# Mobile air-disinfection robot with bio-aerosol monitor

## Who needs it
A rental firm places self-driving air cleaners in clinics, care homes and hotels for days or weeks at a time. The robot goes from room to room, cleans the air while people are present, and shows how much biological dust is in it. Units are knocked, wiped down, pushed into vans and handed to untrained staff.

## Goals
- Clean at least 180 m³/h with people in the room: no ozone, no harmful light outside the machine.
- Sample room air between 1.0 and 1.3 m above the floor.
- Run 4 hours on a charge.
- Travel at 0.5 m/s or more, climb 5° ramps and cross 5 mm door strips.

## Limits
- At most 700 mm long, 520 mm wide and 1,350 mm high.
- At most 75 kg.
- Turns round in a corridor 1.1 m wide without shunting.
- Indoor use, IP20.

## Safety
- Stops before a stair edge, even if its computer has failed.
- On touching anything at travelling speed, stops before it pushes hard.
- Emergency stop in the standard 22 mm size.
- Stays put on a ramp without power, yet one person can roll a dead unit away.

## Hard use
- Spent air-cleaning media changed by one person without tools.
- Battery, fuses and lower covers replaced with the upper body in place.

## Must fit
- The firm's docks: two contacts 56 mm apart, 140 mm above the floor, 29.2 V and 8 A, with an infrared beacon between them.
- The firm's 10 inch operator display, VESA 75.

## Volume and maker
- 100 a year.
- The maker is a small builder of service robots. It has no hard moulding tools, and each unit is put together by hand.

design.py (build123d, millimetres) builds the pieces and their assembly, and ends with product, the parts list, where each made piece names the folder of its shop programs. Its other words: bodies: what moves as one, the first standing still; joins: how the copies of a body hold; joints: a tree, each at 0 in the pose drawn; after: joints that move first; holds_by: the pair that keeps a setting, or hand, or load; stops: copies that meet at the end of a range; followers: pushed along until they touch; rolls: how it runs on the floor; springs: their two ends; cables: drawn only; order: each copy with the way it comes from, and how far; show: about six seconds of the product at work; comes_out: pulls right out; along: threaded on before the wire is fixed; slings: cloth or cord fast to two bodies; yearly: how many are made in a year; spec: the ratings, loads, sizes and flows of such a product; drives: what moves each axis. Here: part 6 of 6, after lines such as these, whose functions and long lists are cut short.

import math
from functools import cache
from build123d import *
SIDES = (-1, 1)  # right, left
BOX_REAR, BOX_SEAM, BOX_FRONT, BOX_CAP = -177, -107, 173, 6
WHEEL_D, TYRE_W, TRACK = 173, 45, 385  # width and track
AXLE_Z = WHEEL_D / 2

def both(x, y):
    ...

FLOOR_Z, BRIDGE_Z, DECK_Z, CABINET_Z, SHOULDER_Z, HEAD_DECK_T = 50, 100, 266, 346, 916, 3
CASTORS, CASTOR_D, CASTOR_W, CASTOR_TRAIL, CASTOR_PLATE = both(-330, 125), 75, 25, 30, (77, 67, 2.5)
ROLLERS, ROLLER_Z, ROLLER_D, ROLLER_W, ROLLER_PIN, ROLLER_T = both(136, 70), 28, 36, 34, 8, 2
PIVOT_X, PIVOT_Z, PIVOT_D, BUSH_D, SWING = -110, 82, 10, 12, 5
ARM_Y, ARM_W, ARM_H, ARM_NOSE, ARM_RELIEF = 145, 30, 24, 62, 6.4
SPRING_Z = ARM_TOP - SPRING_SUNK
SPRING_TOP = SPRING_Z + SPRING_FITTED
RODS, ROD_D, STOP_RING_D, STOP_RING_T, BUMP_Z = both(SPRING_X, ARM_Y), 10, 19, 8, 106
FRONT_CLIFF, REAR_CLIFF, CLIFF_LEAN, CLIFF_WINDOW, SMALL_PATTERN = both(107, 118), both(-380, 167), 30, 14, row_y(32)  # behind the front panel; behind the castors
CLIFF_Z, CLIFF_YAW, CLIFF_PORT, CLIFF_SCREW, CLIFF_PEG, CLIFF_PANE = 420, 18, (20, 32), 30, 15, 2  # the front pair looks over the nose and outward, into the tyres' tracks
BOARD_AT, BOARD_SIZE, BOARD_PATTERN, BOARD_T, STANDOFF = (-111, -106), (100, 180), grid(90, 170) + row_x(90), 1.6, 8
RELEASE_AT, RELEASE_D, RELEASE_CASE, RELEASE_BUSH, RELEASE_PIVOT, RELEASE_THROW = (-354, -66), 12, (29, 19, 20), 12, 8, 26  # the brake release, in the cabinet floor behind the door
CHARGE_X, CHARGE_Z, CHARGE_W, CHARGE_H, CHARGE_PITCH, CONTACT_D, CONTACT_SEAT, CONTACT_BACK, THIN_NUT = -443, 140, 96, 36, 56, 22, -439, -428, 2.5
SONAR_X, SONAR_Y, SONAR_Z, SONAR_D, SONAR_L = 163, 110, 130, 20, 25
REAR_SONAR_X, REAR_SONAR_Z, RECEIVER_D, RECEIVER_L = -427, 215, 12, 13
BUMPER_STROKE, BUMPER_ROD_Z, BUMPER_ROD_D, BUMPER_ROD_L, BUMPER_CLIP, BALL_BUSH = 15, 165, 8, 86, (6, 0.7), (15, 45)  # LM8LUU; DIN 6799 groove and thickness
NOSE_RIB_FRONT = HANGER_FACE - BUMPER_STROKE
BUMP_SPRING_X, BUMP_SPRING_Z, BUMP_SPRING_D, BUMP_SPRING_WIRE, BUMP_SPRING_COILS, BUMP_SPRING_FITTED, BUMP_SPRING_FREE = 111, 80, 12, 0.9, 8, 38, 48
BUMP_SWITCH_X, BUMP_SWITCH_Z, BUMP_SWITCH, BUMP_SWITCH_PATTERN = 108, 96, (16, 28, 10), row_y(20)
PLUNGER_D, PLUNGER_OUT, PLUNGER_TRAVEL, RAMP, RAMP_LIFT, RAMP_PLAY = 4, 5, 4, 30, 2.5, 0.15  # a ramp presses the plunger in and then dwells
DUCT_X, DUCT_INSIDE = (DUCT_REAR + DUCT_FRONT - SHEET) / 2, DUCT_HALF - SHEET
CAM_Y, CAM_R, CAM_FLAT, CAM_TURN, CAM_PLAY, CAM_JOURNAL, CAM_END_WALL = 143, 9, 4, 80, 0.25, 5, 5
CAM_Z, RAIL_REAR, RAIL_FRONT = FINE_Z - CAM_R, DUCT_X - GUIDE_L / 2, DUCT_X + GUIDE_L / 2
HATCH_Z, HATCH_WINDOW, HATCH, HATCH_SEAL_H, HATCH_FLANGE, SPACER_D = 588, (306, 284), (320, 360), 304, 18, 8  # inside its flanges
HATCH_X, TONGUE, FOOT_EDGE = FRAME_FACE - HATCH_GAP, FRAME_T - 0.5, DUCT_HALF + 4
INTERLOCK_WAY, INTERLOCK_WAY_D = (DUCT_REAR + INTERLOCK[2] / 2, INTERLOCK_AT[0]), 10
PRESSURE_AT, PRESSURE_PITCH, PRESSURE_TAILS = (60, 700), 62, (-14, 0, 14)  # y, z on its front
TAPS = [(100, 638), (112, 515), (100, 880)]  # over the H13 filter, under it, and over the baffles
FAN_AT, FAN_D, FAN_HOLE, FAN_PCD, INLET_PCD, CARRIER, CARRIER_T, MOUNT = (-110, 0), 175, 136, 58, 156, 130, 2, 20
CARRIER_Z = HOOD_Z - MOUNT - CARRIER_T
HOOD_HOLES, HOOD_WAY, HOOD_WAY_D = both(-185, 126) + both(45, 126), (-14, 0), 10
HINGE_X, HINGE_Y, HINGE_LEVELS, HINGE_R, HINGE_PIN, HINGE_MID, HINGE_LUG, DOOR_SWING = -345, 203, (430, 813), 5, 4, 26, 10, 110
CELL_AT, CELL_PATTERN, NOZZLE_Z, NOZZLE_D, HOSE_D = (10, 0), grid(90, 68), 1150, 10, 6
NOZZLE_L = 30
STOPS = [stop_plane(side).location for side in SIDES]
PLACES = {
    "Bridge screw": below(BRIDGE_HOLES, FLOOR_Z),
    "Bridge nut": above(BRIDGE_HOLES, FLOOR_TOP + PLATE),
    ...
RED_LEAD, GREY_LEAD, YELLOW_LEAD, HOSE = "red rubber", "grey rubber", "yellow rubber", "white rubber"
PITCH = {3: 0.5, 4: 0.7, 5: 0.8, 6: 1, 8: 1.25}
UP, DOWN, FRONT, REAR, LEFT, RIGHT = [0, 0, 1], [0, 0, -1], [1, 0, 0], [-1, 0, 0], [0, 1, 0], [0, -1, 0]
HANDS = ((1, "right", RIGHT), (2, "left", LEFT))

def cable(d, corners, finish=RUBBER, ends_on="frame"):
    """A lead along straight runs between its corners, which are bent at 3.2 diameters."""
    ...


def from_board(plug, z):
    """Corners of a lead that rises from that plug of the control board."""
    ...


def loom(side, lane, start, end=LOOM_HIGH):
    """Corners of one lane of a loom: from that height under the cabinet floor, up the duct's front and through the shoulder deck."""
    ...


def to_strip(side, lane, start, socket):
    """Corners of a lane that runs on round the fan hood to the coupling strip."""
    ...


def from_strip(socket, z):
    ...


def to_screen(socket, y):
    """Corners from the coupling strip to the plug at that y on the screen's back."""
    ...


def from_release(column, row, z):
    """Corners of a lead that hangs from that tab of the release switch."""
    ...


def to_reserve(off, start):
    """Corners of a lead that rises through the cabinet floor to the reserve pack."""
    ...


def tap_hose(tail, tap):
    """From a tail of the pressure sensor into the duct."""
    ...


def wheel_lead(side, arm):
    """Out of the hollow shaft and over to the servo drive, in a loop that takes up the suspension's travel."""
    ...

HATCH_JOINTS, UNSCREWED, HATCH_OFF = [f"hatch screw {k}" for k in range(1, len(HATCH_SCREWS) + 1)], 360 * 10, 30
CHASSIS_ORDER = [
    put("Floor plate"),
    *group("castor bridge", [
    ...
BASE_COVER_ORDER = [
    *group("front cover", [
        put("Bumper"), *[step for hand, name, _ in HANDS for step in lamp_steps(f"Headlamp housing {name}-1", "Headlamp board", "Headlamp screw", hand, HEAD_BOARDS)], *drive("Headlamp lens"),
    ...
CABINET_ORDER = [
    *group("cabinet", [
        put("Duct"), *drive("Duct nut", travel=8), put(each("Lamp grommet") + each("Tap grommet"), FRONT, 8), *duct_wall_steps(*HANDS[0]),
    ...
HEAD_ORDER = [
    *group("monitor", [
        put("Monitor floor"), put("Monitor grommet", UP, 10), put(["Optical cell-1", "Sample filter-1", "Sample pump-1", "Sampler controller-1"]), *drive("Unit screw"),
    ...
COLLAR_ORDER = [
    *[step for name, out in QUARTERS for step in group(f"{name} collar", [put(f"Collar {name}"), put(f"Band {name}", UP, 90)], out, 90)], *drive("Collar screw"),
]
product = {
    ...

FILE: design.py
    "joints": [
        *[joint for (hand, name, _), side, (x, y) in zip(HANDS, SIDES, CASTORS) for joint in (
            {"name": f"{name} suspension", "type": "hinge", "on": "frame", "moves": f"{name} arm", "at": [PIVOT_X, side * ARM_Y, PIVOT_Z], "axis": RIGHT, "range": [-SWING, SWING]},
            {"name": f"{name} wheel", "type": "hinge", "on": f"{name} arm", "moves": f"{name} wheel", "at": [0, side * TRACK / 2, AXLE_Z], "axis": LEFT},
            {"name": f"{name} castor", "type": "hinge", "on": "frame", "moves": f"{name} castor", "at": [x, y, BRIDGE_Z], "axis": UP},
            {"name": f"{name} castor wheel", "type": "hinge", "on": f"{name} castor", "moves": f"{name} castor wheel", "at": [x - CASTOR_TRAIL, y, CASTOR_D / 2], "axis": LEFT})],
        {"name": "bumper", "type": "slide", "on": "frame", "moves": "bumper", "at": [NOSE_RIB_FRONT, 0, BUMPER_ROD_Z], "axis": REAR, "range": [0, BUMPER_STROKE]},
        *[{"name": name, "type": "screw", "on": "frame", "moves": name, "at": list(at.position), "axis": REAR, "pitch": PITCH[4], "range": [0, UNSCREWED], "comes_out": True, "after": {"door": DOOR_SWING}}
          for name, at in zip(HATCH_JOINTS, PLACES["Thumb screw"])],
        {"name": "hatch", "type": "slide", "on": "frame", "moves": "hatch", "at": [HATCH_X, 0, HATCH_Z], "axis": REAR, "range": [0, HATCH_OFF], "comes_out": True,
         "after": {"door": DOOR_SWING, **{name: UNSCREWED for name in HATCH_JOINTS}}},
        {"name": "brake release", "type": "hinge", "on": "frame", "moves": "brake release", "at": [*RELEASE_AT, CABINET_Z + RELEASE_PIVOT], "axis": LEFT, "range": [0, RELEASE_THROW],
         "holds_by": ["Release lever-1", "Release switch-1"]},
        *[joint for (hand, name, _), side, (x, y) in zip(HANDS, SIDES, ROLLERS) for joint in (
            {"name": f"{name} roller", "type": "hinge", "on": "frame", "moves": f"{name} roller", "at": [x, y, ROLLER_Z], "axis": LEFT},
            {"name": f"{name} bump switch", "type": "slide", "on": "frame", "moves": f"{name} bump switch", "at": list(PLACES["Bump plunger"][hand - 1].position), "axis": DOWN, "range": [0, PLUNGER_TRAVEL]},
            {"name": f"{name} filter cam", "type": "hinge", "on": "frame", "moves": f"{name} filter cam", "at": [DUCT_X, side * CAM_Y, CAM_Z], "axis": [side, 0, 0], "range": [0, CAM_TURN],
             "holds_by": [f"Filter cam {name}-1", "Fine filter-1"], "after": {"hatch": HATCH_OFF}})],
        {"name": "fan", "type": "hinge", "on": "frame", "moves": "fan", "at": [*FAN_AT, CARRIER_Z], "axis": DOWN},
        {"name": "door", "type": "hinge", "on": "frame", "moves": "door", "at": [HINGE_X, HINGE_Y, HINGE_LEVELS[0]], "axis": DOWN, "range": [0, DOOR_SWING], "holds_by": ["Catch strike-1", "Catch housing-1"]},
        *[{"name": f"{name} stop button", "type": "slide", "on": "frame", "moves": f"{name} stop button", "at": list(at.position), "axis": list(-at.z_axis.direction), "range": [0, 5],
           "holds_by": [f"Stop button head-{hand}", f"Stop button body-{hand}"]} for (hand, name, _), at in zip(HANDS, STOPS)],
    ],
    "stops": [
        *[{"joint": f"{name} suspension", "at": end, "between": [f"Suspension arm-{hand}", f"Stop ring-{hand + k}"]} for hand, name, _ in HANDS for end, k in ((-SWING, 0), (SWING, 2))],
        {"joint": "door", "at": 0, "between": ["Catch strike-1", "Catch housing-1"]},
        *[{"joint": "bumper", "at": end, "between": [copy, f"Nose rib {name}-1"]}
          for hand, name, _ in HANDS for end, copy in ((0, f"Bumper clip-{hand}"), (BUMPER_STROKE, f"Bumper hanger {name}-1"))],
        *[{"joint": f"{name} filter cam", "at": end, "between": [f"Filter cam {name}-1", f"Filter rail {name}-1"]} for _, name, _ in HANDS for end in (0, CAM_TURN)],
    ],
    "slings": [["Check strap-1", "frame", "door"]],
    "followers": [{"joint": f"{name} bump switch", "between": [f"Bump plunger-{hand}", f"Bumper hanger {name}-1"], "toward": -1} for hand, name, _ in HANDS],
    "springs": [
        *[{"copy": f"Spring-{hand}", "from": ["frame", [x, y, SPRING_TOP]], "to": [f"{name} arm", [x, y, SPRING_Z]]} for (hand, name, _), (x, y) in zip(HANDS, RODS)],
        *[{"copy": f"Bump spring-{hand}", "from": ["frame", [x, y, BUMP_SPRING_Z]], "to": ["bumper", [x + BUMP_SPRING_FITTED, y, BUMP_SPRING_Z]]} for hand, (x, y) in enumerate(both(BUMP_SPRING_X, SONAR_Y), 1)],
    ],
    #   0.6 m/s only over floor that camera, scanner and sonars have seen free; 0.2 m/s within 0.5 m of anything, after a turn and in reverse; half of each on a slope over 2 degrees.
    "drives": [
        *[{"joint": f"{name} wheel", "by": [f"Hub stator-{hand}", f"Hub rotor-{hand}"], "rated": 6, "peak": 18, "speed": 960, "brake": True} for hand, name, _ in HANDS],
        {"joint": "fan", "by": ["Fan stator-1", "Fan impeller-1"], "rated": 0.13, "peak": 0.2, "speed": 22200},
    ],
    "rolls": {"along": FRONT, "wheels": [wheel for hand, name, _ in HANDS for wheel in ([f"{name} wheel", f"Hub tyre-{hand}"], [f"{name} castor wheel", f"Castor wheel-{hand}"])]},
    # Air, 200 m3/h: side vents, duct inlets, prefilter, carbon, H13, catalyst, UV chamber, two baffles, fan, front grille. The H13 takes the germs out; the lamp drives the catalyst.
    #   Clean, 212 Pa: mesh 12, inlets 7, prefilter, carbon and catalyst 45, H13 88, baffles 15, grille 45. With loaded filters 335 Pa; the fan speeds up to keep the flow.
    #   The pressure sensor reads the drop over the H13 filter and, as a measure of the flow, that over catalyst and baffles. At full flow under 60 Pa on the filter means
    #   that it is missing or leaks, and over 180 Pa that it is clogged: the robot stops cleaning and says so.
    # Supply rails
    #   25.6 V from the battery, 44 A peak: 40 A fuse, contactor, servo drive; 6 mm2 leads. Each hub motor takes 6 A rated and 18 A peak through one hybrid lead
    #     of three 1.5 mm2 phases with encoder, Hall, thermistor and brake pairs. The drive's brake outputs (24 V, 0.4 A each) lift the brakes; without power their springs close them.
    #   24 V, 0.8 Ah from the reserve pack, whose step-up charger the board feeds: one pole of the release switch takes both brake coils off the drive and lays them on the pack, for an hour,
    #     whatever the stop button, the fuses or the battery do. Its other pole opens a channel of the safety relay, so that the motors stay dead. The robot then rolls by hand
    #     while the hold button, which lies in the pack's lead, is pressed; let go, it is braked.
    #   24 V, 8 A from the regulator, behind the 15 A fuse: control board, and through its fuses the computer (1.1 A), screen (0.3 A), monitor (0.5 A), five lamp boards (0.02 A each)
    #     and the safety relay with the contactor's coil (0.3 A), whose contact feeds the fan (2.7 A) and the UV ballast (0.4 A).
    #   5 V, 1 A from the board's converter: microcontroller, sonars, drop sensors, dock receiver, door switch, air sensor, pressure sensor.
    #   5 V, 2 A from the computer's USB ports: scanner, camera, inertial unit.
    #   12 V, 1 A from the sampler's controller: laser cell and pump.
    #   29.2 V, 8 A from the dock: two tail contacts to the battery's charge port, whose diode keeps them dead off the dock.
    # Inputs and outputs
    #   Computer: servo drive (CAN); battery (CAN: state of charge, and the charging current that tells it has docked); screen (HDMI and USB); scanner, camera, inertial unit,
    #     monitor and control board (USB); loudspeaker.
    #   Control board: fan speed and tacho, lamp and ballast switches, four sonars, four drop sensors, dock receiver, air and pressure sensors, door and hatch, state of the safety relay.
    #   The two stop buttons' contacts lie in series in each channel and feed the safety relay. It stops the servo drive, then drops the contactor's coil, and with it the brakes, and the supply of fan and ballast.
    #   Either bump switch opens a limit input of the servo drive, which brakes at once and then only backs away.
    #   Each drop sensor holds a transistor on while it sees floor. Those of the front pair lie in series with the drive's forward limit input, those of the rear pair with its reverse one:
    #     an edge, a broken lead or a dead board stops the robot without any program. The drive also stops when the computer is silent on CAN for 100 ms.
    #   The hatch switch lies in the ballast's supply, and the door's reed switch gates a transistor in its return; either alone puts the lamp out, and the board reads both.
    #   The power button goes to the battery's remote switch input. The lamp's leads have PTFE jackets.
    # The control board's leads have 200 mm of slack, so that its drawer comes out with them plugged in; the loops are not drawn
    "cables": [
        # Power and drive
        *[wheel_lead(side, f"{name} arm") for side, (_, name, _) in zip(SIDES, HANDS)],
        cable(5, [(-312, -8, 214), (-329, -8, 214), (-329, -8, 323), (-362, -12, 323), (-362, -12, 306)], RED_LEAD),  # battery plus to the fuses
        cable(5, [(-312, 8, 214), (-329, 8, 214), (-329, 8, 323), (-362, 12, 323), (-362, 12, 306)]),  # battery minus to the return bar
        cable(5, [(-388, -12, 306), (-388, -12, 336), (-319, -8, 336), (-319, -8, 257), (-60, -16, 257), (-60, -16, 190), (103, -33, 190), (103, -33, 112)], RED_LEAD),  # 40 A fuse to the contactor
        cable(5, [(-388, 12, 306), (-388, 12, 336), (-319, 8, 336), (-319, 8, 257), (-60, 16, 257), (-60, 16, 190), (42, 12, 190), (42, 12, 93)]),  # return bar to the servo drive
        cable(5, [(81, -33, 112), (81, -33, 140), (42, -12, 140), (42, -12, 93)], RED_LEAD),  # contactor to the servo drive
        cable(5, [(-375, 0, 306), (-375, 0, 329), (-375, 60, 329), (-300, 60, 329), (-300, 122, 329), (-300, 122, 310)]),  # 15 A fuse and return bar to the regulator
        cable(5, [(-260, 122, 310), (-260, 122, 334), (-260, 20, 334), (BOARD_AT[0], 20, 334), *from_board("supply", 334)[::-1]]),  # regulator to the control board
        cable(4, [(-424, -28, 157.8), (-424, -28, 186), (-302, -28, 186)]),  # right dock contact
        cable(4, [(-424, 28, 157.8), (-424, 28, 186), (-302, 28, 186)], RED_LEAD),  # left dock contact
        cable(3.5, [*from_board("safety relay", 326), (-230, -120, 326), (-275, -120, 326), (-275, -120, 304)]),  # supply and contacts of the safety relay
        cable(3, [(-270, -88, 304), (-270, -88, 340), (26, -84, 340), (26, -56, 340), (26, -56, 164), (92, -56, 164), (92, -15, 164), (92, -15, 112)], YELLOW_LEAD),  # coil of the contactor
        cable(3, [(-282, -88, 304), (-282, -88, 316), (-282, -8, 316), (-282, -8, 256), (-28, -8, 256), (-28, -8, 93)], YELLOW_LEAD),  # stop input of the servo drive
        *[cable(3, [(BUMP_SWITCH_X, side * 95, 80), (BUMP_SWITCH_X, side * 95, 66), (66, side * 62, 66), (66, side * 62, 112), (42, side * 40, 112), (42, side * 40, 93)], YELLOW_LEAD) for side in SIDES],  # bump switches
        cable(3, [*from_board("drive limits", 300), (4, -50, 300), (4, -50, 176), (-28, -26, 176), (-28, -26, 93)], YELLOW_LEAD),  # drop sensors to the servo drive's limit inputs
        # Brake release
        cable(4, [*from_release(0, 1, 296), (-276, 1, 296), (-276, 1, 257), (-60, 26, 257), (-28, 26, 230), (-28, 26, 93)]),  # the drive's brake outputs, and back to the coils
        *[cable(2.5, [(-28, 26, 93), (-28, 26, 112), (-14, side * 48, 112), (-14, side * 48, 95)]) for side in SIDES],  # on to the brake pair of each hub's lead
        cable(3, [*from_release(0, -1, 298), (-325, -71, 298), (-325, -71, 324), (-276, -88, 324), (-276, -88, 304)], YELLOW_LEAD),  # stop channel
        cable(2.5, [*from_release(1, 1, 304), *to_reserve(-2, 304)], RED_LEAD),
        cable(2.5, [*from_board("reserve pack", 322), *to_reserve(2, 322)]),
        cable(2.5, [(-339, -16, 386), (-339, -16, 397), (-339, 190, 397), (12, 190, 397), (12, 190, 890), (12, 163.5, 890), (12, 163.5, 952), (-20, 163.5, 952), (-20, 132, 952),
                    (-220, 132, 952), (-220, 60, 952), (-220, 60, 1064), (-224.7, 60, 1067.8)], RED_LEAD),  # hold button, in series between the pack and the release switch
        # Computer
        cable(3.5, [*from_board("computer", 340), (-145, 62, 340), (-214, 62, 340), (-214, 62, 294), (-199, 62, 294)]),  # its supply
        cable(3, [(-49, 47, 302), (-30, 47, 302), (-30, 0, 302), (-30, 0, 289)], GREY_LEAD),  # inertial unit
        cable(3.5, [(-49, 47, 284), (22, 47, 284), (22, 47, 232), (22, 0, 232), (22, 0, 256), (44, 0, 256)], GREY_LEAD),  # scanner
        cable(3.5, [(-49, 77, 284), (2, 77, 284), (2, 52, 284), (2, 52, 170), (2, 8, 170), (-28, 8, 170), (-28, 8, 93)], GREY_LEAD),  # CAN to the servo drive
        cable(3, [(-199, 142, 294), (-232, 142, 294), (-232, 10, 294), (-280, 10, 294), (-280, 10, 252), (-280, 68, 252), (-316, 68, 252), (-316, 68, 214), (-302, 68, 214)], GREY_LEAD),  # CAN to the battery
        cable(3.5, [(-49, 77, 302), (-34, 77, 302), (-34, 77, 326), (-77, 77, 326), *from_board("usb", 326)[::-1]], GREY_LEAD),  # USB of the control board
        cable(3, [(-199, 102, 294), (-226, 102, 294), (-226, 4, 294), (-266, 4, 294), (-266, 4, 254), (-162, 4, 254), (-162, 165, 254), (-162, 165, 91)]),  # loudspeaker
        # Lamps and sensors of the base
        *[lead for side, (_, name, _) in zip(SIDES, HANDS) for lead in (
            cable(3, [*from_board(f"{name} headlamp", 312 + 2 * side), (-20, side * 64, 312 + 2 * side), (20, side * 64, 312 + 2 * side), (20, side * 64, 196), (80, side * 64, 196),
                      (80, side * 150, 196), (108, side * 150, 150), (108, side * 162.7, 87), (128.6, side * 176.6, 87)], ends_on="bumper"),
            cable(3, [*from_board(f"{name} sonar", 304 + 2 * side), (16, side * 60, 304 + 2 * side), (16, side * 60, SONAR_Z), (113, side * 60, SONAR_Z), (113, side * SONAR_Y, SONAR_Z),
                      (SONAR_X - SONAR_L - 8, side * SONAR_Y, SONAR_Z)], GREY_LEAD, "bumper"),
            cable(3, [*from_board(f"{name} drop sensor", 318 + 2 * side), (59, side * 37, 318 + 2 * side), (59, side * 37, CLIFF_Z + 42),
                      *[(*FRONT_CLIFF[side > 0], CLIFF_Z + up) for up in (42, 25)]], GREY_LEAD),
            cable(3, [*from_board(f"{name} tail lamp", 298 + 2 * side), (-236, -6, 298 + 2 * side), (-268 + 2 * side, -6, 298 + 2 * side), (-268 + 2 * side, -6, 252), (-268, side * 184, 252),
                      (-340, side * 184, 252), (-340, side * 184, 152), (-374, side * 184, 152), (-382.4, side * 190.9, 153)]),
            cable(3, [*from_board(f"{name} rear sonar", 310 + 2 * side), (-228, side * 2, 310 + 2 * side), (-333, side * 2, 310 + 2 * side), (-333, side * 2, 252), (-333, side * 70, 252),
                      (-370, side * 70, 252), (-370, side * 70, REAR_SONAR_Z), (REAR_SONAR_X + SONAR_L + 8, side * 70, REAR_SONAR_Z)], GREY_LEAD),
            cable(3, [*from_board(f"{name} rear drop sensor", 318 + 2 * side), (-220, side * 2, 318 + 2 * side), (-324, side * 2, 318 + 2 * side), (-324, side * 2, 252), (-324, side * 167, 252),
                      (-324, side * 167, 146), (-380, side * 167, 146), (-380, side * 167, 129)], GREY_LEAD))],
        cable(3, [*from_board("dock receiver", 324), (-212, 0, 324), (-337, 0, 324), (-337, 0, 170), (-395, 0, 170), (-395, 0, CHARGE_Z), (CONTACT_BACK + 9, 0, CHARGE_Z)], GREY_LEAD),

        # Air unit
        cable(3.5, [*from_board("hatch switch", 332), (-200, -40, 332), (*INTERLOCK_WAY, 332), (*INTERLOCK_WAY, 394)], YELLOW_LEAD),
        cable(3.5, [*from_board("ballast", 332), (54, -92, 332), (54, -36, 332), (54, -36, 655), (54, -60, 655), (21, -60, 655)]),
        cable(3, [(21, -60, 727), (34, -60, 727), (34, -8, 727), (-28, -8, 727), (-28, -144, 727), (-204, -144, 727), (-204, -144, 750), (-204, -114.5, 750)], GREY_LEAD),  # right lamp holder
        cable(3, [(21, -60, 745), (34, -60, 745), (34, 8, 745), (-28, 8, 745), (-28, 144, 745), (-204, 144, 745), (-204, 114.5, 745)], GREY_LEAD),  # left lamp holder
        cable(3, [*from_board("door switch", 328), (42, -54, 328), (42, -54, 362), (-2, -54, 362), (-2, -144, 362), (-2, -144, 672), (-2, -196, 672), (-358, -196, 672), (-358, -196, 659)]),
        cable(3, [*from_board("air sensor", 320), (46, -36, 320), (46, -36, 400), (2, -36, 400), (2, -148, 400), (2, -148, 728), (2, -190, 728), (-164, -190, 728), (-164, -170, 728), (-164, -170, 715)], GREY_LEAD),
        cable(3, [*from_board("pressure sensor", 330), (46, 36, 330), (46, 36, 678), (4, 8, 678), (4, 8, PRESSURE_AT[1]), (4, PRESSURE_AT[0] - 28, PRESSURE_AT[1])], GREY_LEAD),
        *[tap_hose(*hose) for hose in zip(PRESSURE_TAILS, TAPS)],
        cable(3.5, [*from_board("fan", 336), (60.5, -76, 336), *loom(-1, 5, 336, 1066), (12, 0, 1066), (*HOOD_WAY, 1066), (*HOOD_WAY, 1016), (-66, 0, 1016)]),
        cable(3.5, [(-49, 107, 284), (40, 107, 284), *loom(1, 3, 284, 1068), (12, 90, 1068), (63, 90, 1068), (63, 55, 1068)], GREY_LEAD),  # depth camera
        # From the base to the coupling strip
        cable(3.5, [*from_board("monitor", 329), *to_strip(-1, 0, 329, "monitor")]),
        cable(3, [*from_board("status lamp", 324), (46.5, -76, 324), *to_strip(-1, 1, 324, "status lamp")]),
        cable(3, [(-302, -68, 214), (-314, -68, 214), (-314, -68, 260), (8, -52, 260), (8, -52, 290), *to_strip(-1, 2, 290, "power button")]),
        cable(3, [(-282, -152, 304), (-282, -152, 342), (48, -152, 342), (48, -100, 342), *to_strip(-1, 3, 316, "first stop channel")], YELLOW_LEAD),
        cable(3, [(-270, -152, 304), (-270, -152, 338), (50, -168, 338), (50, -100, 338), *to_strip(-1, 4, 312, "second stop channel")], YELLOW_LEAD),
        cable(3.5, [(-49, 107, 302), (36, 107, 302), *to_strip(1, 0, 302, "monitor usb")], GREY_LEAD),
        cable(3.5, [*from_board("screen", 333), (-20, -62, 333), *to_strip(1, 1, 333, "screen")]),
        cable(3.5, [(-49, 137, 302), (44, 137, 302), *to_strip(1, 2, 302, "screen usb")], GREY_LEAD),
        cable(4.5, [(-49, 137, 284), (48, 137, 284), *to_strip(1, 4, 284, "screen video")], GREY_LEAD),
        # From the coupling strip to the head
        cable(3.5, to_screen("screen", 80)), cable(3.5, to_screen("screen usb", 90), GREY_LEAD), cable(4.5, to_screen("screen video", 100), GREY_LEAD),
        cable(3.5, [*from_strip("monitor usb", 970), (-221, 16, 970), (-221, 16, 1056), (-66, 16, 1056), (-66, -54, 1056), (-66, -54, 1140), (-66, -94, 1140), (0, -94, 1140), (0, -70, 1140), (0, -70, 1124)], GREY_LEAD),
        cable(3.5, [*from_strip("monitor", 970), (-221, 0, 970), (-221, -60, 970), (-221, -60, 1056), (-66, -60, 1056), (-66, -60, 1120), (14, -60, 1120), (14, -34, 1120), (14, -34, 1144), (14, -70, 1144), (14, -70, 1124)]),
        cable(3, [*from_strip("status lamp", 980), (-230, -16, 980), (-230, -44, 980), (-230, -44, 1066), (-198, -44, 1066), (-198, -44, 1101.4)]),
        cable(3, [*from_strip("power button", 990), (-220, -32, 990), (-220, 0, 990), (-220, 0, 1064), (-224.7, 0, 1067.8)]),
        cable(3, [*from_strip("first stop channel", 976), (-280, -140, 976), (-130, -140, 976), (-130, -140, 1038), (-130, -152, 1039.5)], YELLOW_LEAD),
        cable(3, [*from_strip("second stop channel", 968), (-280, -140, 968), (-118, -140, 968), (-118, -140, 1038), (-118, -152, 1039.5)], YELLOW_LEAD),
        *[cable(3, [(x, -150.6, 1049.4), (x, -138, 1048), (x, -138, 1070), (x, 138, 1070), (x, 138, 1048), (x, 150.6, 1049.4)], YELLOW_LEAD) for x in (-130, -118)],  # on to the left stop button
        # Inside the monitor
        cable(3.5, [(30, -70, 1124), (30, -70, 1150), (30, -36, 1150)], GREY_LEAD),  # laser cell
        cable(3, [(108, -70, 1124), (108, -70, 1136), (108, 22, 1136), (108, 22, 1110), (108, 38, 1110)]),  # sample pump
        cable(NOZZLE_D, [(BOX_REAR + NOZZLE_L, 0, NOZZLE_Z), (-62, 0, NOZZLE_Z)], HOSE),  # sample air: nozzle to cell
        cable(HOSE_D, [(82, 0, NOZZLE_Z), (106, 0, NOZZLE_Z), (106, 0, 1190), (106, 72, 1190), (34, 72, 1190), (34, 72, 1142), (10, 72, 1142)], HOSE),  # cell to filter
        cable(HOSE_D, [(10, 82, 1114), (67, 82, 1114)], HOSE),  # filter to pump
    ],
    "order": CHASSIS_ORDER + BASE_COVER_ORDER + CABINET_ORDER + HEAD_ORDER + COLLAR_ORDER,
    "show": [
        {"light": True, "seconds": 0.3},
        {"move": {"roll": 600, "fan": 720}, "seconds": 2},
        {"move": {"fan": 2160}, "seconds": 1, "steady": True},
        {"move": {"door": 100}, "seconds": 1},
        {"move": {"door": 0}, "seconds": 0.8},
        {"move": {"roll": 0, "fan": 2880}, "seconds": 1.6},
    ],
    "spec": {"grams": 60000, "volts": 25.6, "watts": 180, "run_hours": 4, "ip": 20, "mates": [["Screen bracket-1", "VESA 75"]]},
}
